Subject: Driverless tow tractors for our baggage carts

Hello,

We handle baggage at a mid-sized airport and can no longer fill the night shifts. We want a driverless baggage tow tractor to run carts between the hall and the stands, with a cab so that a driver can take it out too. One seat is enough. Our own ground equipment workshop, a steel fabrication shop, will build 20 a year. There is no money for dies, moulds or patterns, and two fitters do the final assembly. Please aim at 150,000 euros each, driverless equipment included.

A loaded train weighs up to 15 t and must go up the hall's 3% ramp, wet or dry. We need 20 km/h with a driver and 15 km/h without. From 15 km/h the train has to stop within 10 m on dry concrete. The carts have no brakes.

The tractor may be 4.4 m long, 1.6 m wide with its wheels straight, 2.7 m high and 4,000 kg. It must turn inside a 5 m radius, wall to wall.

The carts' towbar eyes take a 30 mm pin. Most sit 300 mm above ground, the older ones 450 mm. The hitch must be rated at 22 kN, like the rest of the fleet.

It works outdoors in rain and up to 40 °C, for two eight-hour shifts without a break. Fuel and charging are only available at the depot. Our stores carry 12 V batteries of size L3, so please keep to those.

A driver must be able to take over at any moment just by using the wheel or the pedal. Backing onto a cart stays with a person, who should be able to creep the tractor from beside the hitch. People must be able to stop it from the cab, from either side of the tail and from a distance, and that stop must not rely on software.

Regards,
Ground equipment, baggage services

# The design

### What the wet ramp asks for

Tractor and train weigh 18.6 t if I hold the tractor to 3,600 kg. With 1.5% rolling drag, the ramp takes 18,600 × 9.81 × 0.045 = 8.2 kN. On wet concrete, with a grip of 0.5, that needs 1,670 kg on the driven wheels. The mass limit rules out simply adding weight, so the weight must sit at the rear. I estimate 1,840 kg there, which holds 9.0 kN. The front wheels then carry 8.6 kN each.

### Where things go

| Choice | Taken | Alternative, and why it loses |
|---|---|---|
| Energy | diesel, 67 l | Battery: 16 h at a mean 10 kW is 160 kWh, about 190 kWh with a reserve, or some 1.5 t and a quarter of the price |
| Engine | between the axles, behind the cab | Ahead of the cab: its 0.6 m makes the tractor 4.56 m long. Under the seat: it stands 985 mm high, the seat deck 735 mm |
| Computers | cabinet in the passenger's place | On the roof: 2,130 + 738 = 2,868 mm high |
| Brakes | discs on all wheels | Rear only: 12.6 kN of grip stops 18.6 t in 12.8 m |
| Frame | thick flat plate | Thin folded frame: the missing mass must come back as ballast, with more folding |

### A frame that is its own ballast

Sides and rails are 20 mm plate and the tail is 50 mm and alone weighs about 285 kg. Two 80 mm slabs of 122 kg each are bolted ahead of the tail plate, and a 77 kg slab lies in each rear pod. Nearly all frame plates are flat, so the laser and the welder do the work and the price carries no tooling.

### One pin, two towbar heights

Three jaws leave gaps centred 307 and 453 mm above ground. The upper gap is the worse one for the 30 mm pin. With jaw centres 187 mm apart, 22 kN gives 22,000 × 187 / 4 over 2,651 mm³, or 388 MPa. That calls for heat-treated 42CrMo4. The plate behind the jaws bends at 104 MPa across its upper bolt holes (11 kN × 67 mm over 7,070 mm³). Four M20 bolts hold the jaws, and eight M16 hold the hitch box to the tail.

### Two drivers on one wheel and one pedal

A gear motor turns the steering column through 3:1 spur gears, and a hydrostatic valve feeds one cylinder on the front axle. The motor's clutch opens without current, or when its torque sensor feels a hand on the wheel. A separate electric steering valve would need a changeover before the driver had control.

The cylinder has one rod, so the column doesn't return to where it started. The controller therefore steers by an angle sensor on a kingpin. For braking, a servo lever pushes the ordinary pedal, and a foot can always press it further.

| Axis | Needs | Has |
|---|---|---|
| Rear wheels | 8.2 kN × 0.37 m = 3.0 kN m | 190 N m × 2.55 × 14 = 6.8 kN m before losses |
| Both kingpins, wheels free to roll | 2 × 0.7 × 8.6 kN × 180 mm / √8 = 0.8 kN m | 10.3 kN × 108 mm = 1.1 kN m at lock |
| Column | valve effort, to be measured | 9.5 × 3 = 28.5 N m, about 27 after losses |
| Brake pedal | 400 N × 0.2 m = 80 N m | 80 N m rated, 110 peak |

The kingpin bushes stand 100 mm apart and bear 8.6 kN × 135 / 100 over 40 × 25 mm, or 12 MPa. The axle is an 80 × 80 × 10 tube. At the spring it sees 8.6 kN × 382 mm over about 47 cm³, or 70 MPa at rest, which leaves S355 room for shocks. The tyres are rated at 1,100 kg in front and 1,400 kg behind.

### A stop with no processor in it

One button on the dash, one on each pod's outer side and a radio stop open a safety relay. Its contacts cut the solenoids' supply, so the gearbox falls to neutral and the spring-applied parking brake closes. They also shut the fuel valve and release the steering clutch. The servo adds the wheel brakes, but the stop doesn't depend on it. Without it only the rear wheels brake, and as the carts' push takes load off them, the train runs over 12.8 m instead of 10 m. A spring, held off through the relay, must press the brake pedal too; its force has to be worked out for a stopped engine, which gives the brakes no boost.

### What the workshop makes

| Pieces | Material | Process, and what it asks |
|---|---|---|
| Frame, nose, tail | S235, 5 to 50 mm; the folded bracket S355 | laser or flame cutting, welding; flat outlines, with folds only in the floors and one bracket |
| Jaws, axle, knuckles | S355 | cutting, machining, welding; knuckle bores reamed after welding |
| Hitch pin, kingpins, spindles, U-bolts | 42CrMo4 | turning or bending, heat treatment |
| Cab posts and rails | S235 tube | sawing; straight lengths |
| Skins of hoods, pods, dash and cabinet | DC01, 1.5 to 3 mm | laser, press brake; straight folds, no drawn corners |
| Roof rack, drive plate | aluminium 6061 | laser; bearing seat bored |
| Steering gears | C45 | hobbing |
| Gear guard | PA12 | nylon powder printing; no mould |

Engine, gearbox, drive axle, springs, brakes, seat, lamps, computer, three lidars and four cameras are bought.

### Power, looms and heat

The 12 V system has one L3 battery for starting and one that backs the 24 V converter for the computer. All loads together draw about 200 A, and the alternator gives 220 A at its rated speed; what it gives idling at 40 °C has to be read from the maker's curve. The chassis looms meet in four sealed junction boxes, and those to the tail run through the side bays, away from the exhaust. Fuel hoses pass under the sump to the engine's cold side.

The cabinet is sealed against rain and has no vents. It sheds 120 W through 2.2 m², about 11 K above the air at 5 W/m²K. The computer's own heat leaves by liquid, to a cooler in a louvred box above the engine.

### Building and servicing

The two fitters work on units:

1. Weld, paint and ballast the frame; fit pedals and column.
2. Hang the finished axles on their springs.
3. Lower in engine, gearbox and exhaust as one, then radiator and tanks.
4. Bolt down the cabinet and fill it from above.
5. Bolt on the glazed cab, with 4 mm shims at its rear flange.
6. Fit pods, hoods, lamps, hitch and wheels.

Hoods and pod lids open 90 degrees on gas struts. The fuse box has a hatch of its own in the cabinet's right wall.

### Check against the brief

| Target | Verdict |
|---|---|
| 15 t up 3%, wet or dry | to be tested; 9.0 kN of wet grip against 8.2 kN, on an estimated axle load |
| 20 km/h; 15 driverless | met on gearing and power: 2,600 rpm gives 23.6 km/h, and rolling drag at 20 km/h takes 15 of the engine's 43 kW; driverless running to be tested |
| Stop in 10 m | to be tested; grip of 0.7 allows 6.5 m, plus 1.4 m while the servo moves |
| 4.4 × 1.6 × 2.7 m | met: 3.96 × 1.46 × 2.44 m |
| 4,000 kg | estimated at 3,600 kg; to be weighed |
| 5 m turning radius | met: 4.4 m at the lidar arm's corner |
| Towbar eyes, 22 kN | met: gaps at 307 and 453 mm, and 388 MPa in the 30 mm pin, whose heat-treated steel yields at 750 |
| Two shifts | to be tested; 3 l/h is 48 l of 67 |
| Rain, 40 °C | to be tested |
| 12 V, L3 batteries | met: two, each 278 × 175 × 190 mm |
| Takeover by wheel or pedal | to be tested |
| Creeping from the hitch | to be tested; two buttons on the right pod's rear face command it, but there the tractor can back into whoever presses them; they must move to the pod's outer side |
| Stop without software | met in the wiring, missed in distance: over 12.8 m on the parking brake alone, still to be tested |
| 150,000 euros, 20 a year | not costed; plate frame, bought drive line and no tooling serve it, but bought parts and workshop hours must be added up before release |

Weak spots that remain:

- Wet grip has little in hand. If the rear axle weighs in under 1,670 kg, more ballast must go on the tail, within the mass limit.
- At full lock the inner front tyre stands about 120 mm outside the body. It can catch a foot, so the driverless stop field must reach past it, with a low sensor on each side, as the cab hides that strip from the lidars.
- With the brakes held on, the front tyres scrub and need about 1.45 kN m, so steering at a standstill may stall. The controller must then hold the tractor by the parking brake alone, which leaves the front wheels free to roll.
- From the seat, the line of sight over the hood passes about 0.1 m above the hitch pin's handle. Backing relies on the tail camera and the creep buttons.
- No lidar stands at the tail. In driverless running, the reverse solenoid must get current only through a creep button.

### Too long a stop, and a blind tail

The model that follows still lacks the pedal spring, the moved buttons, the reverse lock and the wider stop field with its side sensors. All four hold up its release.

design.py (build123d, millimetres) builds the pieces and their assembly, and ends with product, the parts list, where each made piece names the folder of its shop programs. Its other words: bodies: what moves as one, the first standing still; joins: how the copies of a body hold; joints: a tree, each at 0 in the pose drawn; stops: copies that meet at the end of a range; loops: pins that close a linkage; couples: gears, screws, belts and cables; followers: pushed along until they touch; rolls: how it runs on the floor; springs: their two ends; cables: drawn only; order: each copy with the way it comes from, and how far; show: about six seconds of the product at work; along: threaded on before the wire is fixed; bends: pressed aside as the other moves; carries: the load of its use; yearly: how many are made in a year; spec: the ratings, loads, sizes and flows of such a product; drives: what moves each axis; tools: tool points with their payload; unit: two parts of one bought reducer or screw. Part 1 of 8:

FILE: design.py
"""Driverless baggage tow tractor: cab forward, diesel amidships, pin hitch, self-driving kit.

x runs to the rear, y to the tractor's right, z up; the origin is on the ground under the rear axle.
Single plates of the frame are drawn from that datum, all other pieces from the datum of their own unit.
"""

from functools import cache
from math import acos, atan2, cos, dist, pi, radians, sin, sqrt, tan

from build123d import *


# ---------------------------------------------------------------- sizes: frame
SIDES = (-1, 1)  # left, right
WHEELBASE = 1660
HALF, SIDE_T = 725, 20
INNER = HALF - SIDE_T
NOSE_X, NOSE_Z, NOSE_T, FENDER_T, FENDER_TOP = -2800, 210, 12, 25, 400
TOE_X = NOSE_X + FENDER_T
NOSE_FACE = TOE_X - NOSE_T
TAIL_X, TAIL_T, TAIL_R, TAIL_Z = 455, 50, 45, 275
END_X = TAIL_X + TAIL_T
KEEL_Z, KEEL_Y = 180, 240  # lowest edge of the body; half width of the tail's middle tongue
NOTCH_Y, NOTCH_Z = 270, 660  # sight notch over the hitch
CAB_X, POST_W, FRONT_POST_W = -1540, 60, 65
COWL_Z, WAIST_Z = 1210, 1320
SIDE_SEAM, WAIST_RAIL = -1520, (92, 5)  # where the cab's side meets the body's; the strip along the bulkhead's top
DECK_Z, DECK_T, DECK_Y = 845, 12, 285
UNDER_DECK = DECK_Z - DECK_T
FLOOR_Z, SEAT_Z, FLOOR_T, FLOOR_R = 370, 735, 8, 12
RISER_X, SEAT_X, DOOR_CORNER = -2285, -2190, 100
FRONT_ARCH, FRONT_ARCH_R, FRONT_ARCH_FEET = (-1712, 272), 420, (-2150, -1225)
REAR_ARCH, REAR_ARCH_R = (-20, 362), 440
SKIRT_Z, SKIRT_TILT, SKIRT_HOLE = 375, 15, (-1060, -26, 18)
VENT, VENT_X, VENT_PITCH, VENT_COLUMNS = (68, 26), -871, (111, 55), 6
VENT_ROWS = {"side": (604, 7), "skirt": (-98, 2), "panel": (932, 2)}  # middle of the field, rows
RAIL_Y, RAIL_T = 290, 20
RAIL_OUT = RAIL_Y + RAIL_T
BAY_X, WALL_T = (-1215, -470), 10  # side bays between the wheels
BAY_Z = KEEL_Z + WALL_T
BAY_MOUTH = (-1190, -495, 330, 650)
TROUGH_X, TROUGH_Z = -315, 830
BALLAST_T, BALLAST_SLABS, BALLAST_TOP = 80, 2, 600
EDGE_BREAK = 0.3  # 45 degrees, on the cut edges of plates and covers that a hand meets
LAMP_HOLE, LAMP_Z, RED_LAMP_Y, WHITE_LAMP_Y = 114, 732, 610, 470  # four-inch lamps in grommets
HEADLAMP_Y, HEADLAMP_Z = 560, 560
LOOM_HOLE, LEAD_HOLE, SWITCH_HOLE, RIVET_HOLE = 60, 30, 22.5, 4.1  # switches take the 22 mm cut-out of IEC 60947
LOOM_BOX, TAIL_BOX, GLAND, GLAND_PITCH, BAY_PORT = (280, 90, 60), (150, 70, 60), (20, 12), 27, (420, 760)
RAIL_PORTS = ((-1800, 620, LEAD_HOLE), (-1460, 730, LOOM_HOLE), (-200, 700, LEAD_HOLE), (200, 790, LEAD_HOLE))
BATTERY_EARTH, STRAP_EARTH, EARTH_LUG = (-100, 760), (-950, 390), (22, 3, 46)  # on the rails; a lug's width, thickness and reach

# ---------------------------------------------------------------- sizes: wheels, springs, brakes
FRONT_R, FRONT_TYRE_W, FRONT_RIM_R, FRONT_TRACK = 310, 180, 200, 1260
REAR_R, REAR_TYRE_W, REAR_RIM_R, REAR_TRACK = 370, 220, 255, 1220
FRONT_STUDS, FRONT_PCD, FRONT_PILOT, FRONT_DISH_T = 5, 139.7, 90, 8  # 5 on 5.5 inch
REAR_STUDS, REAR_PCD, REAR_PILOT, REAR_DISH_T = 6, 222.25, 164, 12  # 6 on 8.75 inch
FINE, STUD_SEAT, FRONT_STUD_L, REAR_STUD_L = 1.5, 13, 45, 50  # pitch of wheel studs and spindle; the front studs' reamed seat
FRONT_NUT, REAR_NUT = (12, 14, 26), (20, 25, 46)  # flanged wheel nuts: thread, height, flange
FRONT_BRAKE_Y, REAR_BRAKE_Y = 562, 503  # faces that carry the calipers; the next sizes run outward from them
DISC_AT, DISC_T, HAT_T, FLANGE_T, WHEEL_AT = 10, 20, 6, 15, 70
HUB_FACE = WHEEL_AT - HAT_T
FRONT_DISC_R, REAR_DISC_R, DISC_BAND = 132, 182, 40
CALIPER_PITCH, CALIPER_DROP, CARRIER_T, EAR_R, ABUTMENT, ANCHOR_T = 120, 32, 20, 20, 88, 20  # two M16 a caliper, near the pads' line of force
PAD, FINGER_T, PISTON_BACK, CALIPER_REACH, BRIDGE_T = (36, 84, 16), 17, 66, 57, 28  # pad: across, along, thick; a sliding caliper's housing
# The front brakes do 67% of a light stop and 78% of one at 0.7 g, so that they lock first: the rear pistons are smaller, and above 45 bar get 0.3 of the rise
FRONT_PISTON, REAR_PISTON = 60, 38
SPRING_L, SPRING_W, LEAF_T, CAMBER, EYE_R = 760, 60, 10, 32, 18
FRONT_LEAVES, REAR_LEAVES, TRAVEL, ROLL = 5, 7, 40, 3
SHACKLE_L, SHACKLE_T, SHACKLE_EYE, CHEEK_T, HANGER_DROP = 90, 8, 39.92, 12, 70
HANGER_TUBE = (60, 80, 8, 12)
SHACKLE_W = SPRING_W + 1 + 2 * SHACKLE_T
SLEEVE_L, HANGER_SHIM = SHACKLE_W + 4, 1.5  # the shims are picked to suit the welded fork
HANGER_GAP = SLEEVE_L + 2 * HANGER_SHIM
FRONT_SPRING_Y, REAR_SPRING_Y = RAIL_Y - HANGER_GAP / 2, RAIL_OUT + HANGER_GAP / 2
U_BOLT_D, U_BOLT_THREAD, TOP_PLATE_T, CLAMP_T, BUMPER_H = 16, 45, 6, 25, 45  # each leg is tightened to 45 kN; the full pull asks 17
U_BOLT_R = SPRING_W / 2 + U_BOLT_D / 2 + 1  # the crown is a half circle
SPRING_FLAT, PERCH_T, PERCH_LEG = 75, 12, (60, 14)  # the seats are as long as the leaves' flat; a perch's legs: depth, thickness at the tip

# ---------------------------------------------------------------- sizes: steer axle
BEAM, BEAM_WALL, BEAM_R = 80, 10, 15
KING_Y, KING_TILT, CASTER, KING_D, KING_HEAD = 495, 6, 2, 25, 6
BOSS_R, BOSS_H, BOSS_BACK, BOSS_BORE = 35, 140, 50, 32  # the bushes stand 100 apart and bear 12 MPa
BOSS_FOOT, BOSS_SPIGOT, SPIGOT_R = (104, 14), (59, 8), 6  # width, height; the foot leaves a land of 12 round the tube for a 10 mm fillet weld
BUSH_L, BUSH_FLANGE, LUG_T, PLAY, BUSH_PRESS = 40, 3, 20, 0.05, 0.08
BUSH_FLANGE_D, GREASE_GROOVE, KING_SEAL_D = 55, (3, 0.8), 65
SHIM_T, KING_LOCK_D = 1, 8  # the upper shim is picked to suit the welded knuckle
LUG_Z = BOSS_H / 2 + BUSH_FLANGE + SHIM_T + 2 * PLAY
TIE_ARM, PUSH_ARM, ANCHOR = (165, -45), (-143, -10), (-140, 60, 20)
BALL_AT, BALL_R, ROD_END_L, TIE_ROD_D, LOCK = 22, 15, 58, 30, (40, 32)  # a ball's centre stands BALL_AT over its arm
STUD_D, TAPER, STUD_SPOT, STUD_SEAT_L, BALL_NUT = 20, 0.1, 36, 18, (16, 16, 32)  # the ball studs are drawn into 1:10 seats
SPINDLE_FLANGE, SPINDLE_PCD, SPINDLE_SPIGOT, SEAL_D, SPINDLE_FILLET = (100, 10), 76, 30, 52, 1.5
INNER_BEARING, OUTER_BEARING = (40, 80, 19.75), (25, 52, 16.25)  # taper rollers 30208 and 30205
HUB_START, INNER_AT, OUTER_AT, HUB_END, HUB_D, HUB_FLANGE_D, CUP_PRESS = 18, 28, 78, 100, 100, 170, 0.06
NUT_AT = OUTER_AT + OUTER_BEARING[2]
BARREL_D, BARREL_L, PISTON_ROD_D, ROD_INSIDE, STROKE = 60, 330, 25, 135, (-72, 93)  # the piston bottoms at both locks
CYLINDER_BORE, VALVE_CM3 = 50, 80  # four turns from lock to lock one way, three the other
TURN_OUT, TURN_BACK = (round(STROKE[1] * pi / 4 * (CYLINDER_BORE ** 2 - d ** 2) * 0.36 / VALVE_CM3) for d in (0, PISTON_ROD_D))  # of the steering wheel, to left lock and back

# ---------------------------------------------------------------- sizes: drive line
REAR_BEAM, DROP, PINION_X, AXLE_RATIO, SPUR_RATIO, LOW_GEAR = 110, 175, -125, 14, 2.5, 2.55
BELL_X, BELL_D, BELL_PCD, BELL_BOLTS, BELL_PILOT, BELL_T = -830, 404, 381, 12, 361.95, 14  # flywheel housing SAE J617 no. 4
OUTPUT_X, CROSS_AT, YOKE_D, YOKE_PCD, YOKE_T = -385, 40, 100, 80, 10
FEET_X, FEET_Y, FOOT_Z, FOOT_T = (-270, 270), 240, -65, 12  # from the bell housing
MOUNT_D, MOUNT_H, SHELF_T, BOBBIN_D, BOBBIN_H = 70, 45, 12, 36, 30
EXHAUST_PORT, SILENCER_L, PIPE_D, PIPE_WALL, PIPE_R, PIPE_RUN, PIPE_FALL = (-110, 185, 300), 400, 45, 2, 90, 30, 480
PORT_GASKET_T, EXHAUST_STAY_Y, EXHAUST_STAY_T, SILENCER_LUG_T = 1.5, 140, 8, 6
SHIELD_X, SHIELD_TOP, SHIELD_T = (-1250, -500), 1010, 1.5  # between the exhaust and the fuel filler
RADIATOR_AT, RADIATOR = (-850, -570, BAY_Z + BOBBIN_H), (540, 60, 560)
STAY_T, STAY_L, STAY_X, RADIATOR_PIN = 5, 262, 250, 16
FAN_MOTOR, FLOOR_VENT, FLOOR_VENT_Y = (160, 110), (160, 30), -625  # 850 W move 0.9 to 1.1 m3/s through vents, oil cooler and core, which 45 kW need
BAFFLE_T, BAFFLE_GAP, BAFFLE_FLANGE, HOSE_HOLE, RADIATOR_SEAL = 2, 3, 45, 20, (25, 42)  # the foam is squeezed to the height of the mounts
HEADER_TANK_AT, HEADER_TANK = (-435, -470, DECK_Z), (80, 200, 200)  # 3 litres; half full, its level is 50 above the cylinder head
FUEL_TANK_AT, FUEL_TANK = (-880, 490, BAY_Z), (520, 290, 460)  # 67 litres
OIL_TANK_AT, OIL_TANK = (-1332, 490, DECK_Z), (200, 240, 150)  # 7 litres
TANK_T, TANK_BASE_T, TANK_EAR, NECK_D, NECK_H = 3, 5, 42, 60, 40
FILTER_AT, FILTER_D, FILTER_PITCH, FILTER_SEAT_T, FILTER_FLANGE_T = (38, -52), 62, 90, 10, 8  # with the filter out, its port serves to clean the tank
DRAIN_AT, DRAIN_BOSS, DRAIN_PORT = (30, 30), (30, 14), 56  # the plug is reached from the right front wheel's arch
AIR_CLEANER_AT = (-1340, -485, DECK_Z)

# ---------------------------------------------------------------- sizes: cab
SILL_T, CAB_FLANGE_H, ROOF_Z, SKIN_T, RAKE = 10, 60, 2112, 3, 23
CAB_SHIM = 4  # room to lower the cab into the body; shims, picked to suit, fill it
PILLAR, ROOF_RAIL_H, HEADER, TUBE_WALL, TUBE_R = (60, 40), 100, 40, 3, 5
PILLAR_Y = HALF - PILLAR[1] / 2
SCREEN_L = (ROOF_Z - COWL_Z - SILL_T) / cos(radians(RAKE))
SCREEN_X = NOSE_X + SKIN_T
ROOF_X = SCREEN_X + SCREEN_L * sin(radians(RAKE))
SCREEN, REAR_WINDOW, REAR_WINDOW_Z = (1320, 830), (1090, 540), 1722
GLASS_T, BEAD_T, GLASS_LAP = 6, 4, 25
WIPER_AT, WIPER_BLADE, WIPER_SWING = (50, 875), (200, 600), 150  # left of the middle, up the slope; parked along the top edge
PLUG_HOLE, A_PLUGS, B_PLUGS, RAIL_PLUG_X = 16.5, (90, 555), (165, 727), -2355  # blanked holes for doors
DASH_LINE = ((TOE_X, 1145), (TOE_X, 1105), (-2665, 1105), (-2515, 925), (-2612, 743))
DASH_Y, KNEE_Y, DASH_T, DASH_R = (-600, 690), -100, 2, 4
DRIVER_Y = -365
WHEEL_CENTRE, COLUMN_TILT, STEERING_WHEEL_D = (-2347, -350, 1265), 37, 370
COLUMN_TOP, COLUMN_FOOT, COLUMN_TUBE, COLUMN_FLANGE, COLUMN_PCD, COLUMN_BRACKET_T = -182, -440, (48, 4), (90, 10), 82, 12
COLUMN_BEARING, COLUMN_SEAT, K5, DRIVE_PLATE_T = (20, 42, 12), 41.99, 0.011, 12  # ball bearing 6004 in an M7 seat, on a k5 journal
DRIVE_TOP = COLUMN_TOP + DRIVE_PLATE_T
COLUMN_BUSH, VALVE_PILOT_H, END_PLAY = (25, 35, 25), 3, 3  # the valve's spigot and the lower bush share one bore, so the spool takes neither thrust nor side load
MODULE, GEAR_TEETH, PINION_TEETH, BACKLASH, GEAR_Z, GEAR_W, GEAR_HUB_TOP = 2, 72, 24, 0.15, -160, 14, -130
MOTOR_X = MODULE * (GEAR_TEETH + PINION_TEETH) / 2
DRIVE_PLATE_R, GUARD_RIM, GUARD_T, GUARD_H = (94, 48), 12, 3, 48
MOTOR_PILOT, KEY_W, KEY_SEAT, KEY_L, KEY_DEPTH, HUB_KEYWAY = 32, 6, 5.98, 25, 3.5, 2.8  # DIN 6885
PINION_BORE, PINION_KEY, LEVER_BORE, LEVER_KEY = 12, (4, 1.8), 20, (KEY_W, HUB_KEYWAY)  # keyways: width, depth
WHEEL_SEAT, KEYWAYS = (COLUMN_BEARING[0] - 0.04, -70, -32), ((-150, 10), (-51, 9))  # the wheel sits on a 1:10 taper: large end, from, to; keyways: middle, shaft radius
PEDAL_PIVOT, PEDAL_T, PAD_T, PEDAL_L, PEDAL_ARM, PEDAL_SWING = (-2665, -485, 690), 15, 6, 200, 55, 20
PEDAL_CHEEK_T, PEDAL_GAP, PEDAL_SHELF_Z, LEVER_AT, LEVER_L, LEVER_T, PUSH_PIN_D = 10, 55, 90, 33, 60, 20, 12
TREADLE_TILT, TREADLE_SWING = 42, 20
BRAKE_SWITCH_HEX, BRAKE_SWITCH_CAP = (22, 12), (18, 30)  # flats, height; the plug's diameter, its top
GUARD_TUBE, HIP_X, HIP_Y, HIP_Z, HIP_R, HIP_FOOT_T = (25, 2), -1930, -660, 1068, 65, 8
CABINET_AT, CABINET, CABINET_T, SHELF_Z, CABINET_SHELF_T = (-1900, 230, SEAT_Z), (580, 660, 738), 2, 380, 5
RIM_W, RIM_T, COVER_T, SEAL_T, SEAL_SET, LEDGE = 18, 5, 3, 3, 2.5, (36, 600)  # the seals are squeezed from SEAL_T to SEAL_SET
CABINET_WALL_H = CABINET[2] - COVER_T - SEAL_SET - RIM_T
HATCH_AT, HATCH, HATCH_LAP = (-50, 150), (320, 200), 30  # in the cabinet's right wall, before the fuses
BOARD, BOARD_HOLES, STANDOFF_H = (200, 100, 1.6), (190, 90), 10
MONITOR_AT, MONITOR_TILT, MONITOR = (-2530, 340, 1385), 25, (380, 215, 30)

# ---------------------------------------------------------------- sizes: hoods, pods, roof, hitch
HOUSE_X, CROWN_Z, HOUSE_T, HOOD_T, SHEET_R = (-1515, -320), 1200, 3, 1.5, 3
SPINE_Y, HOOD_GAP, HOOD_Y, PANEL_Y = 200, 5, 700, 688  # fingers lift a hood by its overhang
HOOD_LINE = ((SPINE_Y + HOOD_GAP, CROWN_Z), (605, CROWN_Z), (HOOD_Y, 1068), (HOOD_Y, 1025), (PANEL_Y - 1, 1025))
RIB, RIB_T, HOOD_RIB_L, POD_RIB_L, PULL, CLINCH_HOLE = (60, 20), 2, 385, 100, (100, 50), 8.75
PANEL_TOP, PANEL_LATCH_AT = 1020, (-385, 950)
LATCH_GRIP, LATCH_SQUARE, LATCH_TURN, HOOK_T, HOOK_REACH, HOOK_PLAY = 44, 8, 90, 4, (33, 42), 0.5
HOOD_HINGE_SPAN, POD_HINGES_X, HINGE_T, HINGE_R, HINGE_SWING = 970, (-255, 120), 3, 6, 90
POD_X, POD_W, POD_SEAM, POD_T = (-315, 468), 405, 118, 2
POD_Y = DECK_Y + POD_W / 2
LID_LINE = ((POD_X[0], POD_SEAM), (POD_X[0], CROWN_Z - DECK_Z), (150, CROWN_Z - DECK_Z), (POD_X[1], 190), (POD_X[1], POD_SEAM))
BATTERY, BATTERY_X, FUSE_H = (278, 175, 190), -60, 34  # DIN L3
HOLD_DOWN_T, HOLD_DOWN_GAP = 3, 5  # a clamp's foot stands clear of the tray, so that its bolt, at 1.5 N m, pulls it on any battery of EN 50342, 186 to 190 high
POD_SLAB, POD_SLAB_T = (-215, 380, 165), 50  # ballast over the driven wheels
PULL_AT, LID_LATCH_X, KEEPER_X, KEEPER_Y, KEEPER_W = (60, 150), 95, 160, 100, 60  # pull and latch lie in the lid's top
HOOD_STRUT, LID_STRUT = (405, 160, 250), (485, 200, 100)  # length, stroke, newtons; a cover is open when its gas strut is right out
STRUT_D, STRUT_DEAD, LOCK_TUBE_D, STUD_H, STUD_BALL = 18, 65, 22, 13, 10  # a strut's tube is STRUT_DEAD longer than its stroke
HOOD_STUD, LID_STUD = (85, -72), (387, 172)  # the covers' ball studs lie outward from their hinge pins, the hood's below and the lid's above
HOOD_ANCHOR_Y, LID_ANCHOR_Y, LID_STRUT_X = 316, -70, 180  # the struts pass 80 and 116 from the pins of the open covers
BOX_X, BOX, BOX_T, BOX_FOOT_T = -1243, (442, 300, 388), 1.5, 3
LOUVRE, LOUVRE_PITCH, LOUVRE_ROWS, LOUVRE_Z, LOUVRE_COLUMNS = (166, 16, 7), 31, 5, 42, (-105, 105)
CHILLER, CHILLER_R, CHILLER_SEAL = (-40, 165, 112, 360), 8, (20, 4)  # the computer's cooler: front, back, half width, height; the foam round it, as squeezed
PARTITION_Z = 5  # the partition's lower edge stands 2 clear of the cooler's feet
RACK_X, RACK_T, RACK_BAR = (-2575, -1550), 15, 135
RACK_Z = ROOF_Z + SKIN_T
RACK_TOP = RACK_Z + RACK_T
BAR_SECTION, BAR_RISE, LONG_BAR, SHORT_BAR, BAR_FOOT_T = (60, 85), 88, 1170, 615, 4
FRONT_BAR_X, REAR_BAR_X, SIDE_BAR_X, SIDE_BAR_Y = -2505, -1582, -2075, 640
JUNCTION_X, JUNCTION, BEACON_D, BEACON_H, ANTENNA_X = -1805, (225, 225, 150), 145, 155, -2360
LIDAR_D, LIDAR_H, LIDAR_DOWELS, CORNER_LIDAR = 103, 87, 88.9, (-2985, 640, 1250)
LIDAR_PIN, DIAMOND_SHANK, DIAMOND_HEAD, DIAMOND_LAND, PIN_LEAD = (4, 10), 4.025, 3.95, 1, 0.5  # a round and a diamond pin take up 0.2 in the distance of a lidar's holes
ARM_Y, ARM_Z, ARM_T, ARM_H, ARM_FOOT, ARM_PITCH, LIDAR_SHELF_W = 700, 1175, 8, 90, (88, 60), 50, 70
ROOF_CAMERA, ROOF_CAMERA_AT, CAMERA_TOE, LENS_D, LENS_Z, LENS_REACH = (84, 85), (-2530, 668), 30, 40, 56, 70
ROOF_SEAL = (70, 90, 21)  # foam, squeezed to the rack's thickness
NOSE_LIDAR_Z, BRACKET_T = 480, 5  # a third lidar, low on the nose
NOSE_GUARD, NOSE_GUARD_Z = (160, 400, 15), (385, 600)  # fenders under and over it, outside its field of view
SPUR = ((520, 770), (530, 770), (530, 828), (655, 680), (712, 680), (712, 785), (605, 805), (560, 870), (520, 870))  # camera arm beside the notch
HITCH_Z, HITCH_FLANGE, HITCH_BOX, HITCH_END_T = 362, (380, 370, 20), (200, 350, 180, 10), 25
HITCH_BOX_R, HITCH_BOLTS_Y, HITCH_BOLT_PITCH, JAW_POST = 15, 148, 86, (28, 92)
HITCH_X = END_X + HITCH_FLANGE[2] + HITCH_BOX[2] + HITCH_END_T
JAW_W, JAW_T, JAWS_Z, PIN_REACH, PIN_D, PIN_TIP_D, PIN_TOP = 140, 20, (254, 360, 547), 113, 30, 22, 667
HANDLE, HANDLE_D, HANDLE_R, CLIP_PULL = (90, 70), 12, 22, 110

QUARTER = 6.35  # 1/4-20 UNC
PITCH = {3: 0.5, 4: 0.7, 5: 0.8, 6: 1, QUARTER: 1.27, 8: 1.25, 10: 1.5, 12: 1.75, 16: 2, 20: 2.5}  # ISO coarse
CLEAR = {3: 3.4, 4: 4.5, 5: 5.5, 6: 6.6, QUARTER: 7, 8: 9, 10: 11, 12: 13.5, 16: 17.5, 20: 22}
HEX = {8: (13, 5.3, 6.8), 10: (16, 6.4, 8.4), 12: (18, 7.5, 10.8), 16: (24, 10, 14.8), 20: (30, 12.5, 18)}  # flats, head, nut
BUTTON = {3: (5.7, 1.65), 4: (7.6, 2.2), 5: (9.5, 2.75), 6: (10.5, 3.3), QUARTER: (11.1, 3.35), 8: (14, 4.4), 10: (17.5, 5.5)}  # ISO 7380 heads

# ---------------------------------------------------------------- drawing aids
UP, DOWN, FORE, AFT, LEFT, RIGHT = (0, 0, 1), (0, 0, -1), (-1, 0, 0), (1, 0, 0), (0, -1, 0), (0, 1, 0)
ON, UNDER = (Align.CENTER, Align.CENTER, Align.MIN), (Align.CENTER, Align.CENTER, Align.MAX)
CUT = Mode.SUBTRACT
HERE = Location()


def at(point, up=UP, x=None):
    """A place whose z axis is up. For a screw it is the seat of the head, for a hole its mouth."""
    return Location(Plane(point, x_dir=x or ((0, 1, 0) if abs(Vector(up).X) > 0.9 else Vector(RIGHT).cross(Vector(up)) if abs(Vector(up).Y) < 0.9 else AFT), z_dir=up))


def over(places, holes=(HERE,), lift=0):
    """The holes of a piece, at each of its places, lifted along their axes."""
    return [place * hole * Pos(0, 0, lift) for place in places for hole in holes]


def behind(places, grip):
    """The far side of what a screw goes through: where its nut stands."""
    return [place * Pos(0, 0, -grip) * Rot(180, 0, 0) for place in places]


def seen_from(datum, places):
    return [datum.inverse() * place for place in places]


def ring(pcd, count, start=0, z=0):
    return [Rot(0, 0, start + 360 * k / count) * Pos(pcd / 2, 0, z) for k in range(count)]


def grid(dx, dy, z=0):
    return [Pos(a * dx / 2, b * dy / 2, z) for a in SIDES for b in SIDES]


def spot(place, *point):
    return (place * Pos(*point)).position


def way(place, *direction):
    return spot(place, *direction) - place.position


def flank(y=0):
    """Sketch plane for a side view, (x, z); it extrudes to the left."""
    return Plane.XZ.offset(-y)


def across(x=0):
    """Sketch plane for an end view, (y, z); it extrudes to the rear."""
    return Plane.YZ.offset(x)


def outline(*points, mode=Mode.ADD):
    turn = sum(a[0] * b[1] - a[1] * b[0] for a, b in zip(points, points[1:] + points[:1]))
    Polygon(*(points if turn > 0 else points[::-1]), align=None, mode=mode)


def panel(x0, x1, y0, y1, r=0, mode=Mode.ADD):
    with Locations(((x0 + x1) / 2, (y0 + y1) / 2)):
        RectangleRounded(abs(x1 - x0), abs(y1 - y0), r, mode=mode) if r else Rectangle(abs(x1 - x0), abs(y1 - y0), mode=mode)


def disc(centre, d, mode=Mode.ADD):
    with Locations(tuple(centre)):
        Circle(d / 2, mode=mode)


def link(a, ra, b, rb):
    """Two round ends and the taper between them."""
    aim, open_by = atan2(b[1] - a[1], b[0] - a[0]), acos((ra - rb) / dist(a, b))
    disc(a, 2 * ra), disc(b, 2 * rb)
    outline(*[(c[0] + r * cos(aim + s * open_by), c[1] + r * sin(aim + s * open_by)) for c, r, s in ((a, ra, 1), (b, rb, 1), (b, rb, -1), (a, ra, -1))])


def block(x0, x1, y0, y1, z0, z1, r=0, mode=Mode.ADD):
    box = Solid.make_box(abs(x1 - x0), abs(y1 - y0), abs(z1 - z0), Plane((min(x0, x1), min(y0, y1), min(z0, z1))))
    add(box.fillet(r, box.edges()) if r else box, mode=mode)


def rod(a, b, d, mode=Mode.ADD):
    add(Solid.make_cylinder(d / 2, dist(tuple(a), tuple(b)), Plane(a, z_dir=Vector(b) - Vector(a))), mode=mode)


def turned(*profile, place=HERE, mode=Mode.ADD):
    """Revolves an outline of (radius, z) about the z axis of place."""
    add(place * Solid.revolve(Face(Wire.make_polygon([(r, 0, z) for r, z in profile])), 360, Axis.Z), mode=mode)


def bore(places, d, depth):
    if places:
        with Locations(*places):
            Cylinder(d / 2, depth, align=UNDER, mode=CUT)


def blind_tap(places, m, depth):
    """A tapped blind hole: the core drill runs three pitches deeper and leaves its point."""
    core, floor = (m - PITCH[m]) / 2, depth + 3 * PITCH[m]
    for place in places:
        turned((0, 0), (m / 2, 0), (m / 2, -depth), (core, -depth), (core, -floor), (0, -floor - core / tan(radians(59))), place=place, mode=CUT)


def beside(points, t):
    """The line that runs t to the left of points."""
    normals = [Vector(a[1] - b[1], b[0] - a[0]).normalized() for a, b in zip(points, points[1:])]
    shifts = [(m + n) * (t / (1 + m.dot(n))) for m, n in zip(normals[:1] + normals, normals + normals[-1:])]
    return [(p[0] + s.X, p[1] + s.Y) for p, s in zip(points, shifts)]


def between(a, b, run, off=0):
    """The point that lies run from a toward b, and off to the left."""
    u, v = (b[0] - a[0]) / dist(a, b), (b[1] - a[1]) / dist(a, b)
    return a[0] + run * u - off * v, a[1] + run * v + off * u


def rounded_line(points, radius):
    """Lines and arcs through points; radius(turn) is that of a corner which turns left (+) or right (-)."""
    points, edges = [Vector(*p) for p in points], []
    start = points[0]
    for a, b, c in zip(points, points[1:], points[2:]):
        u, v = (b - a).normalized(), (c - b).normalized()
        setback = radius(u.cross(v).Z) * tan(radians(u.get_angle(v)) / 2)
        if (b - u * setback - start).length > 0.001:
            edges.append(Edge.make_line(start, b - u * setback))
        edges.append(Edge.make_tangent_arc(b - u * setback, u, b + v * setback))
        start = b + v * setback
    return edges + [Edge.make_line(start, points[-1])]


def folded(points, t, r=SHEET_R):
    """Section of folded sheet with inner radius r: one face follows points, the metal lies t to the left (-t: to the right)."""
    other = beside(points, t)
    near = rounded_line(points, lambda turn: r + abs(t) * (turn * t > 0))
    far = rounded_line(other, lambda turn: r + abs(t) * (turn * t < 0))
    return Face(Wire([*near, Edge.make_line(points[-1], other[-1]), *far, Edge.make_line(other[0], points[0])]))


def tray(x0, x1, width, z0, z1, t, r=SHEET_R):
    """A floor at z0 with four walls folded to z1; the corners stay open."""
    gap, side = r + t, t if z1 > z0 else -t
    extrude(flank(width / 2 - gap) * folded([(x0, z1), (x0, z0), (x1, z0), (x1, z1)], side, r), width - 2 * gap, dir=LEFT)
    extrude(across(x0 + gap) * folded([(-width / 2, z1), (-width / 2, z0), (width / 2, z0), (width / 2, z1)], side, r), x1 - x0 - 2 * gap, dir=AFT)


def tube_section(w, h, wall, r):
    RectangleRounded(w, h, r)
    RectangleRounded(w - 2 * wall, h - 2 * wall, r - wall, mode=CUT)


def vents(field):
    middle, rows = VENT_ROWS[field]
    with Locations((VENT_X, middle)), GridLocations(*VENT_PITCH, VENT_COLUMNS, rows):
        SlotOverall(*VENT, mode=CUT)


def tangent(foot, centre, r, side):
    """Where a line from foot touches a circle."""
    aim = atan2(foot[1] - centre[1], foot[0] - centre[0]) + side * acos(r / dist(foot, centre))
    return centre[0] + r * cos(aim), centre[1] + r * sin(aim)


def gear_outline(teeth):
    """Involute teeth, 20 degrees, with a tooth on +x."""
    pitch = MODULE * teeth / 2
    base, root, tip = pitch * cos(radians(20)), pitch - 1.25 * MODULE, pitch + MODULE
    involute = lambda r: tan(acos(min(base / r, 1))) - acos(min(base / r, 1))
    half = lambda r: (pi * MODULE / 2 - BACKLASH) / (2 * pitch) + involute(pitch) - involute(r)
    start, blend, edges = root + 0.35 * MODULE, 0.25 * MODULE / root, []
    for k in range(teeth):
        point = lambda r, a: (r * cos(2 * pi * k / teeth + a), r * sin(2 * pi * k / teeth + a))
        for s in SIDES:
            edges.append(Edge.make_three_point_arc(*[point(r, s * half(r)) for r in (start, (start + tip) / 2, tip)]))
            edges.append(Edge.make_three_point_arc(point(start, s * half(start)), point(root + 0.1 * MODULE, s * (half(start) + 0.35 * blend)), point(root, s * (half(start) + blend))))
        edges.append(Edge.make_line(point(tip, -half(tip)), point(tip, half(tip))))
        edges.append(Edge.make_line(point(root, half(start) + blend), point(root, 2 * pi / teeth - half(start) - blend)))
    return Face(Wire(edges))


# ---------------------------------------------------------------- datums and hole patterns: running gear
FRONT_AXLE = Pos(-WHEELBASE, 0, FRONT_R) * Rot(0, CASTER, 0)
REAR_AXLE = Pos(0, 0, REAR_R)
KINGS = [FRONT_AXLE * Pos(0, s * KING_Y, 0) * Rot(s * KING_TILT, 0, 0) for s in SIDES]
KINGS_OUT = [king * Rot(0, 0, 90 - 90 * s) for king, s in zip(KINGS, SIDES)]  # +y points to the wheel
FRONT_ENDS = [FRONT_AXLE * at((0, s * FRONT_BRAKE_Y, 0), (0, s, 0), UP) for s in SIDES]  # z along the spindle, x up
REAR_ENDS = [REAR_AXLE * at((0, s * REAR_BRAKE_Y, 0), (0, s, 0), UP) for s in SIDES]
STEERING_ARMS = [king * Pos(0, 0, -LUG_Z - LUG_T / 2) * Rot(90 - 90 * s, 0, 0) for king, s in zip(KINGS, SIDES)]
BALL_Z = BALL_AT - LUG_Z
upright = lambda place: Pos(place.position) * Rot(0, CASTER, 0)  # all ball studs stand square to the axle
TIE_BALLS = [upright(king * Pos(TIE_ARM[0], s * TIE_ARM[1], BALL_Z)) for king, s in zip(KINGS, SIDES)]
PUSH_BALL, ANCHOR_BALL = upright(KINGS[0] * Pos(PUSH_ARM[0], -PUSH_ARM[1], BALL_Z)), FRONT_AXLE * Pos(*ANCHOR)
BALLS = [*TIE_BALLS, PUSH_BALL, ANCHOR_BALL]
STUD_SEATS = over(BALLS, lift=-BALL_AT)
CYLINDER_LUG = STUD_SEATS[3] * Pos(0, 0, -LUG_T)
facing = lambda a, b: at(a.position, (b.position - a.position).normalized(), way(FRONT_AXLE, *UP).cross(b.position - a.position).normalized())
ROD_ENDS = [facing(*TIE_BALLS), facing(*TIE_BALLS[::-1]), facing(PUSH_BALL, ANCHOR_BALL), facing(ANCHOR_BALL, PUSH_BALL)]  # z along the shank
ROD_SEAT = ROD_END_L - 25 + HEX[16][2]
TIE_ROD_L = round((TIE_BALLS[0].position - TIE_BALLS[1].position).length - 2 * ROD_SEAT, 1)
CYLINDER_L = (PUSH_BALL.position - ANCHOR_BALL.position).length
CYLINDER_PORTS = [(-44, 0, z) for z in (55, BARREL_L - 25)]
SPINDLE_HOLES = ring(SPINDLE_PCD, 4, 45)
CALIPER_HOLES = [at((-CALIPER_DROP, s * CALIPER_PITCH / 2, -CARRIER_T), DOWN) for s in SIDES]
CARRIERS = [end * Rot(0, 0, 90 * s) for end, s in zip(FRONT_ENDS, SIDES)]  # x points aft, to the caliper
CALIPERS = over(CARRIERS, [Pos(FRONT_DISC_R, 0, 0)]) + over(REAR_ENDS, [Pos(REAR_DISC_R, 0, 0)])
CALIPER_PORT = (-2 - PAD[0] / 2, 0, -PISTON_BACK - 10)
FRONT_STUD_HOLES, REAR_STUD_HOLES = ring(FRONT_PCD, FRONT_STUDS, 20), ring(REAR_PCD, REAR_STUDS)
KING_LOCK, NIPPLE = at((BOSS_R, 0, LUG_Z + LUG_T / 2), AFT), at((BOSS_R, -5, 0), AFT)
BUSHES = over(KINGS, [Pos(0, 0, BOSS_H / 2), at((0, 0, -BOSS_H / 2), DOWN, AFT)])
SPINDLE_LOCKS = [at((18 * x, 18 * y, NUT_AT + 16.5), (x, y, 0)) for x, y in ((1, 0), (0, 1))]  # two holes and six slots set the bearings in steps of 0.125
SENSOR_Z = LUG_Z + LUG_T + KING_HEAD + 18
SENSOR_HOLES = [Pos(s * 12, 0, 0) for s in SIDES]
SENSOR_FOOT_HOLES = [Pos(0, y, BEAM / 2) for y in (350, 385)]

AXLES = ((FRONT_AXLE, BEAM, FRONT_LEAVES, FRONT_SPRING_Y), (REAR_AXLE, REAR_BEAM, REAR_LEAVES, REAR_SPRING_Y))
SEAT_RISE = {BEAM: PERCH_T, REAR_BEAM: 0}  # the drive axle's seats are part of its case
SPRINGS = [axle * Pos(0, s * y, beam / 2 + SEAT_RISE[beam]) for axle, beam, leaves, y in AXLES for s in SIDES]
eye_z = lambda leaves: leaves * LEAF_T + CAMBER + EYE_R
FIXED_EYES, LOOSE_EYES = ([spot(spring, end * SPRING_L / 2, 0, eye_z(AXLES[k // 2][2])) for k, spring in enumerate(SPRINGS)] for end in SIDES)
SHACKLE_TOPS = [eye + Vector(0, 0, SHACKLE_L) for eye in LOOSE_EYES]
from_rail = lambda p: at(p, (0, 1 if (p.Y > 0) == (abs(p.Y) > RAIL_Y) else -1, 0), UP)  # z points from the rail to the cheek
HANGERS = [from_rail(p) for p in FIXED_EYES + SHACKLE_TOPS]
HANGER_BOLTS = [hanger * Pos(0, 0, HANGER_GAP / 2 + CHEEK_T) if abs(hanger.position.Y) > RAIL_Y else behind([hanger], HANGER_GAP / 2 + RAIL_T)[0] for hanger in HANGERS]  # all draw out toward the wheels
SHACKLES = [from_rail(p) for p in LOOSE_EYES]
u_bolt_x = lambda beam: beam / 2 + U_BOLT_D / 2 + 2
U_BOLTS = [spring * Pos(s * u_bolt_x(AXLES[k // 2][1]), 0, AXLES[k // 2][2] * LEAF_T + TOP_PLATE_T) for k, spring in enumerate(SPRINGS) for s in SIDES]
CLAMPS = [axle * Pos(0, s * y, -beam / 2 - CLAMP_T) for axle, beam, leaves, y in AXLES for s in SIDES]
U_NUTS = [clamp * hole * Rot(180, 0, 0) for k, clamp in enumerate(CLAMPS) for hole in grid(2 * u_bolt_x(AXLES[k // 2][1]), 2 * U_BOLT_R)]
TONGUES = [(axle.position.X, axle.position.Z + beam / 2 + TRAVEL + BUMPER_H) for axle, beam, leaves, y in AXLES]
BUMPERS = [at((x, s * (RAIL_Y + RAIL_T / 2), z), DOWN) for x, z in TONGUES for s in SIDES]

CRANK_Z = REAR_R + DROP
POWER = Pos(BELL_X, 0, CRANK_Z)
YOKES = [at((OUTPUT_X, 0, CRANK_Z), AFT, RIGHT), at((PINION_X, 0, CRANK_Z), FORE, RIGHT)]
CROSSES = over(YOKES, lift=CROSS_AT)
YOKE_HOLES = ring(YOKE_PCD, 4, 45)
BELL_HOLES = over([at((0, 0, 0), AFT)], ring(BELL_PCD, BELL_BOLTS, 180 / BELL_BOLTS))
FEET = [Pos(x, s * FEET_Y, FOOT_Z) for x in FEET_X for s in SIDES]
MOUNTS = over([POWER], FEET, -MOUNT_H)
PORT = at(EXHAUST_PORT, AFT, RIGHT)
PORT_HOLES = [Pos(0, s * 42, 0) for s in SIDES]
SILENCER = POWER * PORT * Pos(0, 0, PORT_GASKET_T)
PIPE_X = EXHAUST_PORT[0] + PORT_GASKET_T + SILENCER_L + PIPE_RUN + PIPE_R
GEARBOX_BOSSES = [at((x, EXHAUST_STAY_Y, 70), RIGHT) for x in (252, 342)]
SILENCER_LUG_HOLES = [at((x, EXHAUST_STAY_Y + EXHAUST_STAY_T, 200), RIGHT) for x in (110, 190)]
PIPE_CLAMP = Pos(PIPE_X, EXHAUST_PORT[1], 100)
PIPE_CLAMP_HOLE = at((PIPE_X, EXHAUST_STAY_Y + EXHAUST_STAY_T, PIPE_CLAMP.position.Z), LEFT)
SHIELD_HOLES = [Pos(x, RAIL_OUT + 6, DECK_Z) for x in (SHIELD_X[0] + 30, sum(SHIELD_X) / 2, SHIELD_X[1] - 30)]
RADIATOR_FEET = grid(RADIATOR[0] + 60, 90)
STAYS, STAY_HOLES = [Pos(RADIATOR_AT[0] + s * STAY_X, RADIATOR_AT[1], DECK_Z) for s in SIDES], [Pos(s * 16, STAY_L, 0) for s in SIDES]
FAN_HOLES = over([at((0, RADIATOR[1] / 2, RADIATOR[2] / 2), RIGHT)], grid(RADIATOR[0] - 30, RADIATOR[2] - 130))
COOLER_HOLES = over([at((0, -RADIATOR[1] / 2, RADIATOR[2] - 150), LEFT)], [Pos(s * (RADIATOR[0] / 2 - 15), 0, 0) for s in SIDES])
COOLER_PORTS = [(x, -RADIATOR[1] / 2 - 22, RADIATOR[2] - 45) for x in (150, 205)]
BAFFLE_Y = RADIATOR_AT[1] - RADIATOR[1] / 2
BAFFLE_HOLES = [Pos(x + 3 * end, BAFFLE_Y - 27, DECK_Z) for x, end in zip(BAY_X, SIDES)]
BAFFLE_PORTS = [Pos(RADIATOR_AT[0] + x, RADIATOR_AT[1] + y, DECK_Z + BAFFLE_T) for x, y, z in COOLER_PORTS]
HEADER_TANK_HOLES = [Pos(0, s * (HEADER_TANK[1] / 2 + 16), 0) for s in SIDES]
HEADER_TANK_PORTS = [(-HEADER_TANK[0] / 2 - 15, y, z) for y, z in ((85, 35), (-70, 175), (40, 175))]  # fill line; vents of radiator and head
tank_holes = lambda size: grid(size[0] + TANK_EAR, size[1] - 80)
neck_at = lambda size: Pos(size[0] / 2 - 70, size[1] / 2 - 70, TANK_BASE_T + size[2])
union_at = lambda size: Pos(50 - size[0] / 2, 60 - size[1] / 2, TANK_BASE_T + size[2])
TANKS = ((Pos(*FUEL_TANK_AT), FUEL_TANK), (Pos(*OIL_TANK_AT), OIL_TANK))
TANK_HOLES = [place * hole for place, size in TANKS for hole in tank_holes(size)]
FILTER_PORT, FILTER_HOLES = Pos(*FILTER_AT, TANK_BASE_T + OIL_TANK[2]), [Pos(0, s * FILTER_PITCH / 2, 0) for s in SIDES]
OIL_FILTER, FILTER_INLET = TANKS[1][0] * FILTER_PORT * Pos(0, 0, FILTER_SEAT_T), (-34, -40, 30)
DRAIN = TANKS[1][0] * at((*DRAIN_AT, 0), DOWN)
AIR_CLEANER_FEET = grid(210, 160)
BALLAST_HOLES = [at((TAIL_X, s * 70, z), FORE) for s in SIDES for z in (270, 470)]
ENGINE_EARTH = at((-400, -126, -20), LEFT, DOWN)
EARTHS = [at((BATTERY_EARTH[0], -RAIL_OUT, BATTERY_EARTH[1]), LEFT, FORE), at((STRAP_EARTH[0], -RAIL_Y, STRAP_EARTH[1]), RIGHT, FORE), POWER * ENGINE_EARTH,
          at((STRAP_EARTH[0], RAIL_Y, STRAP_EARTH[1]), LEFT, FORE)]  # battery, both ends of the engine's strap, loom; a lug's barrel points along x

# ---------------------------------------------------------------- datums and hole patterns: cab
SCREEN_FACE = at((SCREEN_X, 0, COWL_Z + SILL_T), (-cos(radians(RAKE)), 0, sin(radians(RAKE))), LEFT)  # y runs up the slope
WINDOW_FACE = at((CAB_X - SKIN_T, 0, REAR_WINDOW_Z), FORE, LEFT)
WINDSCREEN, WIPER = (SCREEN_FACE * Pos(x, y, SKIN_T + BEAD_T) for x, y in ((0, SCREEN_L / 2), WIPER_AT))
A_PILLARS = [Pos(SCREEN_X + PILLAR[0] / 2 / cos(radians(RAKE)), s * PILLAR_Y, COWL_Z + SILL_T) * Rot(0, RAKE, 0) for s in SIDES]
B_PILLARS = [Pos(CAB_X - SKIN_T - PILLAR[0] / 2, s * PILLAR_Y, WAIST_Z + SILL_T) for s in SIDES]
B_PILLAR_L = ROOF_Z - WAIST_Z - SILL_T
RAIL_END_X = CAB_X - SKIN_T - PILLAR[0]
ROOF_RAILS = [Pos(RAIL_END_X, s * PILLAR_Y, ROOF_Z - ROOF_RAIL_H / 2) for s in SIDES]
ROOF_RAIL_L = RAIL_END_X - ROOF_X - PILLAR[0] / cos(radians(RAKE)) + ROOF_RAIL_H / 2 * tan(radians(RAKE))
PLUGS = [place * at((x, s * PILLAR[1] / 2, z), (0, s, 0)) for places, holes in ((A_PILLARS, [(0, z) for z in A_PLUGS]), (B_PILLARS, [(0, z) for z in B_PLUGS]), (ROOF_RAILS, [(RAIL_PLUG_X - RAIL_END_X, 0)])) for place, s in zip(places, SIDES) for x, z in holes]
CAB_FLANGES = [at((TOE_X, 0, COWL_Z - CAB_FLANGE_H / 2), FORE), at((CAB_X - FLOOR_T - CAB_SHIM, 0, WAIST_Z - CAB_FLANGE_H / 2), AFT)]
CAB_FLANGE_HOLES = [Pos(y, 0, 0) for y in (-580, -200, 200, 580)]
FRONT_CAB_SCREWS, REAR_CAB_SCREWS = over(CAB_FLANGES[:1], CAB_FLANGE_HOLES, NOSE_T), over(CAB_FLANGES[1:], CAB_FLANGE_HOLES, CAB_SHIM + FLOOR_T + WAIST_RAIL[1])
DASH_HOLES = [at((TOE_X, y, 1130), AFT) for y in (-520, -150, 250, 610)]
DASH_SLOPE = Vector(DASH_LINE[2][1] - DASH_LINE[3][1], 0, DASH_LINE[3][0] - DASH_LINE[2][0]).normalized()
on_dash = lambda y, run: at(flank(y).from_local_coords(between(*DASH_LINE[2:4], run, DASH_T)), DASH_SLOPE, RIGHT)
DISPLAY_AT, DASH_STOP_AT, SELECTOR_AT, KEY_AT, MODE_AT = on_dash(-480, 135), on_dash(-560, 40), on_dash(-30, 130), on_dash(-220, 130), on_dash(110, 130)
PARK_AT, LIGHTS_AT, WIPE_AT, HORN_AT = on_dash(-140, 130), on_dash(-220, 55), on_dash(-140, 55), on_dash(-60, 55)
DASH_BLANKS = [on_dash(y, run) for y, run in ((575, 35), (555, 75), (315, 170))]  # spare holes
DISPLAY_HOLES = [Pos(s * 45, 0, 0) for s in SIDES]
COLUMN = Pos(*WHEEL_CENTRE) * Rot(0, COLUMN_TILT, 0)
COLUMN_HOLES = ring(COLUMN_PCD, 4, 45)
COLUMN_FLANGES = [COLUMN * Pos(0, 0, COLUMN_FOOT), COLUMN * Pos(0, 0, COLUMN_TOP - COLUMN_FLANGE[1])]
VALVE = COLUMN * Pos(0, 0, COLUMN_FOOT - COLUMN_BRACKET_T)
RETAINER_HOLES = ring(54, 2, 90)
MOTOR = COLUMN * Pos(MOTOR_X, 0, COLUMN_TOP)
MOTOR_HOLES, MOTOR_GLAND = ring(52, 4, 45), (0, 36, -192)
VALVE_PORTS = [(x, 52, z) for z in (-25, -62) for x in (-20, 20)]  # pressure, tank, left, right
GUARD_HOLES = [Rot(0, 0, a) * Pos(DRIVE_PLATE_R[0] - GUARD_RIM / 2, 0, 0) for a in (120, 240)] + [Pos(MOTOR_X + DRIVE_PLATE_R[1] - GUARD_RIM / 2, 0, 0)]
GEAR_HUB_R, PINION_HUB_R = 20, 15
GEAR_SCREW, PINION_SCREW = at((GEAR_HUB_R, 0, GEAR_HUB_TOP - 8), AFT), at((PINION_HUB_R, 0, GEAR_HUB_TOP - 8), AFT)
PINION = COLUMN * Pos(MOTOR_X, 0, 0) * Rot(0, 0, 180 / PINION_TEETH)
PEDAL = at(PEDAL_PIVOT, RIGHT, FORE)  # x forward, y up, z along the pivot
PEDAL_AT, PEDAL_HALF = 4.5, 14
SERVO = PEDAL * Pos(0, 0, PEDAL_GAP + PEDAL_CHEEK_T)
SERVO_HOLES = grid(72, 72)
PUSH_PIN_AT = (-PEDAL_HALF - PUSH_PIN_D / 2, -LEVER_L)
LEVER_SCREWS = [at((0, 22, LEVER_T / 2), RIGHT), at((PUSH_PIN_AT[0], PUSH_PIN_AT[1] - 18, LEVER_T / 2), LEFT)]  # on the shaft, on the push pin
MASTER = Pos(PEDAL_PIVOT[0] - PEDAL_ARM, PEDAL_PIVOT[1] + PEDAL_AT + PEDAL_T / 2, PEDAL_PIVOT[2] + PEDAL_SHELF_Z + WALL_T)
BRAKE_PORTS, BOOSTER_PORTS = [(0, -34, z) for z in (130, 155, 207)], [(0, s * 43, 70) for s in SIDES]  # two to the front wheels, one to the rear

BRAKE_VALVE, BRAKE_VALVE_PORTS = MASTER * at(BRAKE_PORTS[2], LEFT, UP), [(s * 12.5, 0, 24) for s in SIDES]
SWITCH_PORT = (0, 34, BRAKE_PORTS[0][2])  # in the front circuit, for the stop lamps' switch
BRAKE_SWITCH = MASTER * at(SWITCH_PORT, RIGHT, UP)
FILLER_PORT = Pos(MASTER.position.X + 15, MASTER.position.Y, DASH_LINE[2][1] + DASH_T)  # over the brake fluid's reservoir
MASTER_HOLES = [Pos(0, s * 54, 0) for s in SIDES]
TREADLE, TREADLE_HOLES = Pos(-2550, -190, FLOOR_Z), [Pos(-20, s * 55, 0) for s in SIDES]  # floored, its toe is 55 from the nose plate
TREADLE_HEEL = at((35, 0, 35), LEFT, FORE)
SEAT, SEAT_HOLES = Pos(-1900, DRIVER_Y, SEAT_Z), grid(400, 300)
HIP_FEET = [Pos(HIP_X, HIP_Y, SEAT_Z), at((CAB_X - FLOOR_T, HIP_Y, HIP_Z), FORE, UP)]
HIP_FOOT_HOLES = [Pos(s * 32, 0, 0) for s in SIDES]
MONITOR_FACE = at(MONITOR_AT, (cos(radians(MONITOR_TILT)), 0, sin(radians(MONITOR_TILT))), RIGHT)
VESA_HOLES = [hole * Rot(180, 0, 0) for hole in grid(75, 75)]  # VESA 75
STAND_HOLES = [Pos(TOE_X + 30, MONITOR_AT[1] + s * 30, COWL_Z + SILL_T) for s in SIDES]
CABINET_FOOT = Pos(*CABINET_AT)
CABINET_FLOOR, CABINET_SHELF = CABINET_FOOT * Pos(0, 0, CABINET_T), CABINET_FOOT * Pos(0, 0, SHELF_Z)
CABINET_HOLES = grid(CABINET[0] - 110, CABINET[1] - 80)
LEDGES = [CABINET_SHELF * Rot(0, 0, turn) * Pos(CABINET[0] / 2 - CABINET_T, 0, -CABINET_SHELF_T) for turn in (180, 0)]
LEDGE_HOLES = [Pos(9 - LEDGE[0], s * 250, 0) for s in SIDES]
SHELF_SCREWS = over(LEDGES, LEDGE_HOLES, CABINET_SHELF_T)
CABINET_RIM = CABINET_FOOT * Pos(0, 0, CABINET_WALL_H + RIM_T)
RIM_HOLES = [Pos(a * (CABINET[0] - RIM_W) / 6, b * (CABINET[1] - RIM_W) / 6, 0) for a in (-3, -1, 1, 3) for b in (-3, -1, 1, 3) if 3 in (abs(a), abs(b))]
HATCH_FACE = CABINET_FOOT * at((HATCH_AT[0], CABINET[1] / 2, HATCH_AT[1]), RIGHT)
HATCH_HOLES = [Pos(k * (HATCH[0] + HATCH_LAP) / 2, s * (HATCH[1] + HATCH_LAP) / 2, 0) for k in (-1, 0, 1) for s in SIDES]
UNITS = {  # in the cabinet: place, size, sockets in a row and rows
    "Computer": (CABINET_SHELF * Pos(-104, 130, 0), (260, 340, 130), (7, 1)),
    "Network switch": (CABINET_SHELF * Pos(150, 220, 0), (170, 150, 75), (5, 2)),
    "Safety relay": (CABINET_SHELF * Pos(150, 40, 0), (174, 45, 100), (7, 1)),
    "Motor controller": (CABINET_SHELF * Pos(-140, -220, 0) * Rot(0, 0, 180), (180, 140, 35), (5, 1)),
    "Power unit": (CABINET_FLOOR * Pos(0, -200, 0) * Rot(0, 0, 180), (300, 200, 90), (8, 1)),
    "Fuse box": (CABINET_FLOOR * Pos(HATCH_AT[0], 250, 0), (300, 90, 50), (13, 1)),
    "Inertial unit": (CABINET_FLOOR * Pos(160, 110, 0), (110, 90, 55), (3, 1)),
}
COOLANT_PORT, COOLANT_UNIONS = UNITS["Computer"][0] * Pos(40, -40, 0), [Pos(0, s * 14, -30) for s in SIDES]  # the hoses end under the shelf, away from the board
unit_holes = lambda size: grid(size[0] + 20, size[1] - 40) if size[1] > 160 else [Pos(s * (size[0] / 2 + 10), 0, 0) for s in SIDES]
UNIT_HOLES = [place * hole for place, size, sockets in UNITS.values() for hole in unit_holes(size)]
BOARD_AT = CABINET_SHELF * Pos(110, -225, STANDOFF_H)
BOARD_POSTS = [Pos(k * BOARD_HOLES[0] / 2, s * BOARD_HOLES[1] / 2, 0) for k in (-1, 0, 1) for s in SIDES]
HEADERS = {"supply": (-82, 34), "relays": (-10, 34), "solenoids": (40, 34), "coil supply": (80, 34), "computer": (-80, -37), "dash": (-35, -37), "chassis": (32, -37)}  # on the board, one for each cable
STANDOFFS = over([BOARD_AT], BOARD_POSTS, -STANDOFF_H)
CABINET_PORTS = [at((s * CABINET[0] / 2, -40, 55), (s, 0, 0)) for s in SIDES] + [at((230, CABINET[1] / 2, 560), RIGHT)]  # front, rear, to the roof
SHELF_PORTS, SOCKET_PITCH, SOCKET_EDGE, SOCKET_Z = [CABINET_SHELF * Pos(x, -100, 0) for x in (60, 170)], 30, 12, 18
FRONT_PORT, REAR_PORT, SIDE_PORT = over([CABINET_FOOT], CABINET_PORTS)
BULKHEAD_PORT = at((CAB_X, REAR_PORT.position.Y, REAR_PORT.position.Z), AFT)
FLOOR_PORTS = [Pos(-2700, s * 60, FLOOR_Z) for s in SIDES]  # hoses; pipes and leads
LOOM_BOXES = [at((TOE_X, 250, 1000), AFT), at((CAB_X, -30, 790), AFT), at((60, -RAIL_OUT, 770), LEFT), at((60, RAIL_OUT, 770), RIGHT, FORE)]  # dash, engine, left and right tail
in_rail = lambda k, s: at((RAIL_PORTS[k][0], s * RAIL_Y, RAIL_PORTS[k][1]), (0, -s, 0))
BAY_PORTS = [at((x - end * WALL_T, s * BAY_PORT[0], BAY_PORT[1]), (-end, 0, 0)) for s in SIDES for x, end in zip(BAY_X, SIDES)]
LOOM_BOX_HOLES, TAIL_BOX_HOLES = ([Pos(s * (size[0] / 2 + 10), 0, 0) for s in SIDES] for size in (LOOM_BOX, TAIL_BOX))

# ---------------------------------------------------------------- datums and hole patterns: deck, roof, tail
HOUSE_WALLS = [Pos(HOUSE_X[0], 0, 0), Pos(HOUSE_X[1], 0, 0) * Rot(0, 0, 180)]
HOUSE_HOLES = [Pos(25, s * y, DECK_Z) for s in SIDES for y in (340, 620)]
PANEL_HOLES = [Pos(x, s * (PANEL_Y - 25), DECK_Z) for s in SIDES for x in (-1420, -920, -420)]
HOUSE_MID, HOUSE_L = sum(HOUSE_X) / 2, HOUSE_X[1] - HOUSE_X[0]
HOODS = [Pos(HOUSE_MID, 0, 0) * Rot(0, 0, 90 - 90 * s) for s in SIDES]
PODS = [Pos(0, s * POD_Y, DECK_Z) for s in SIDES]
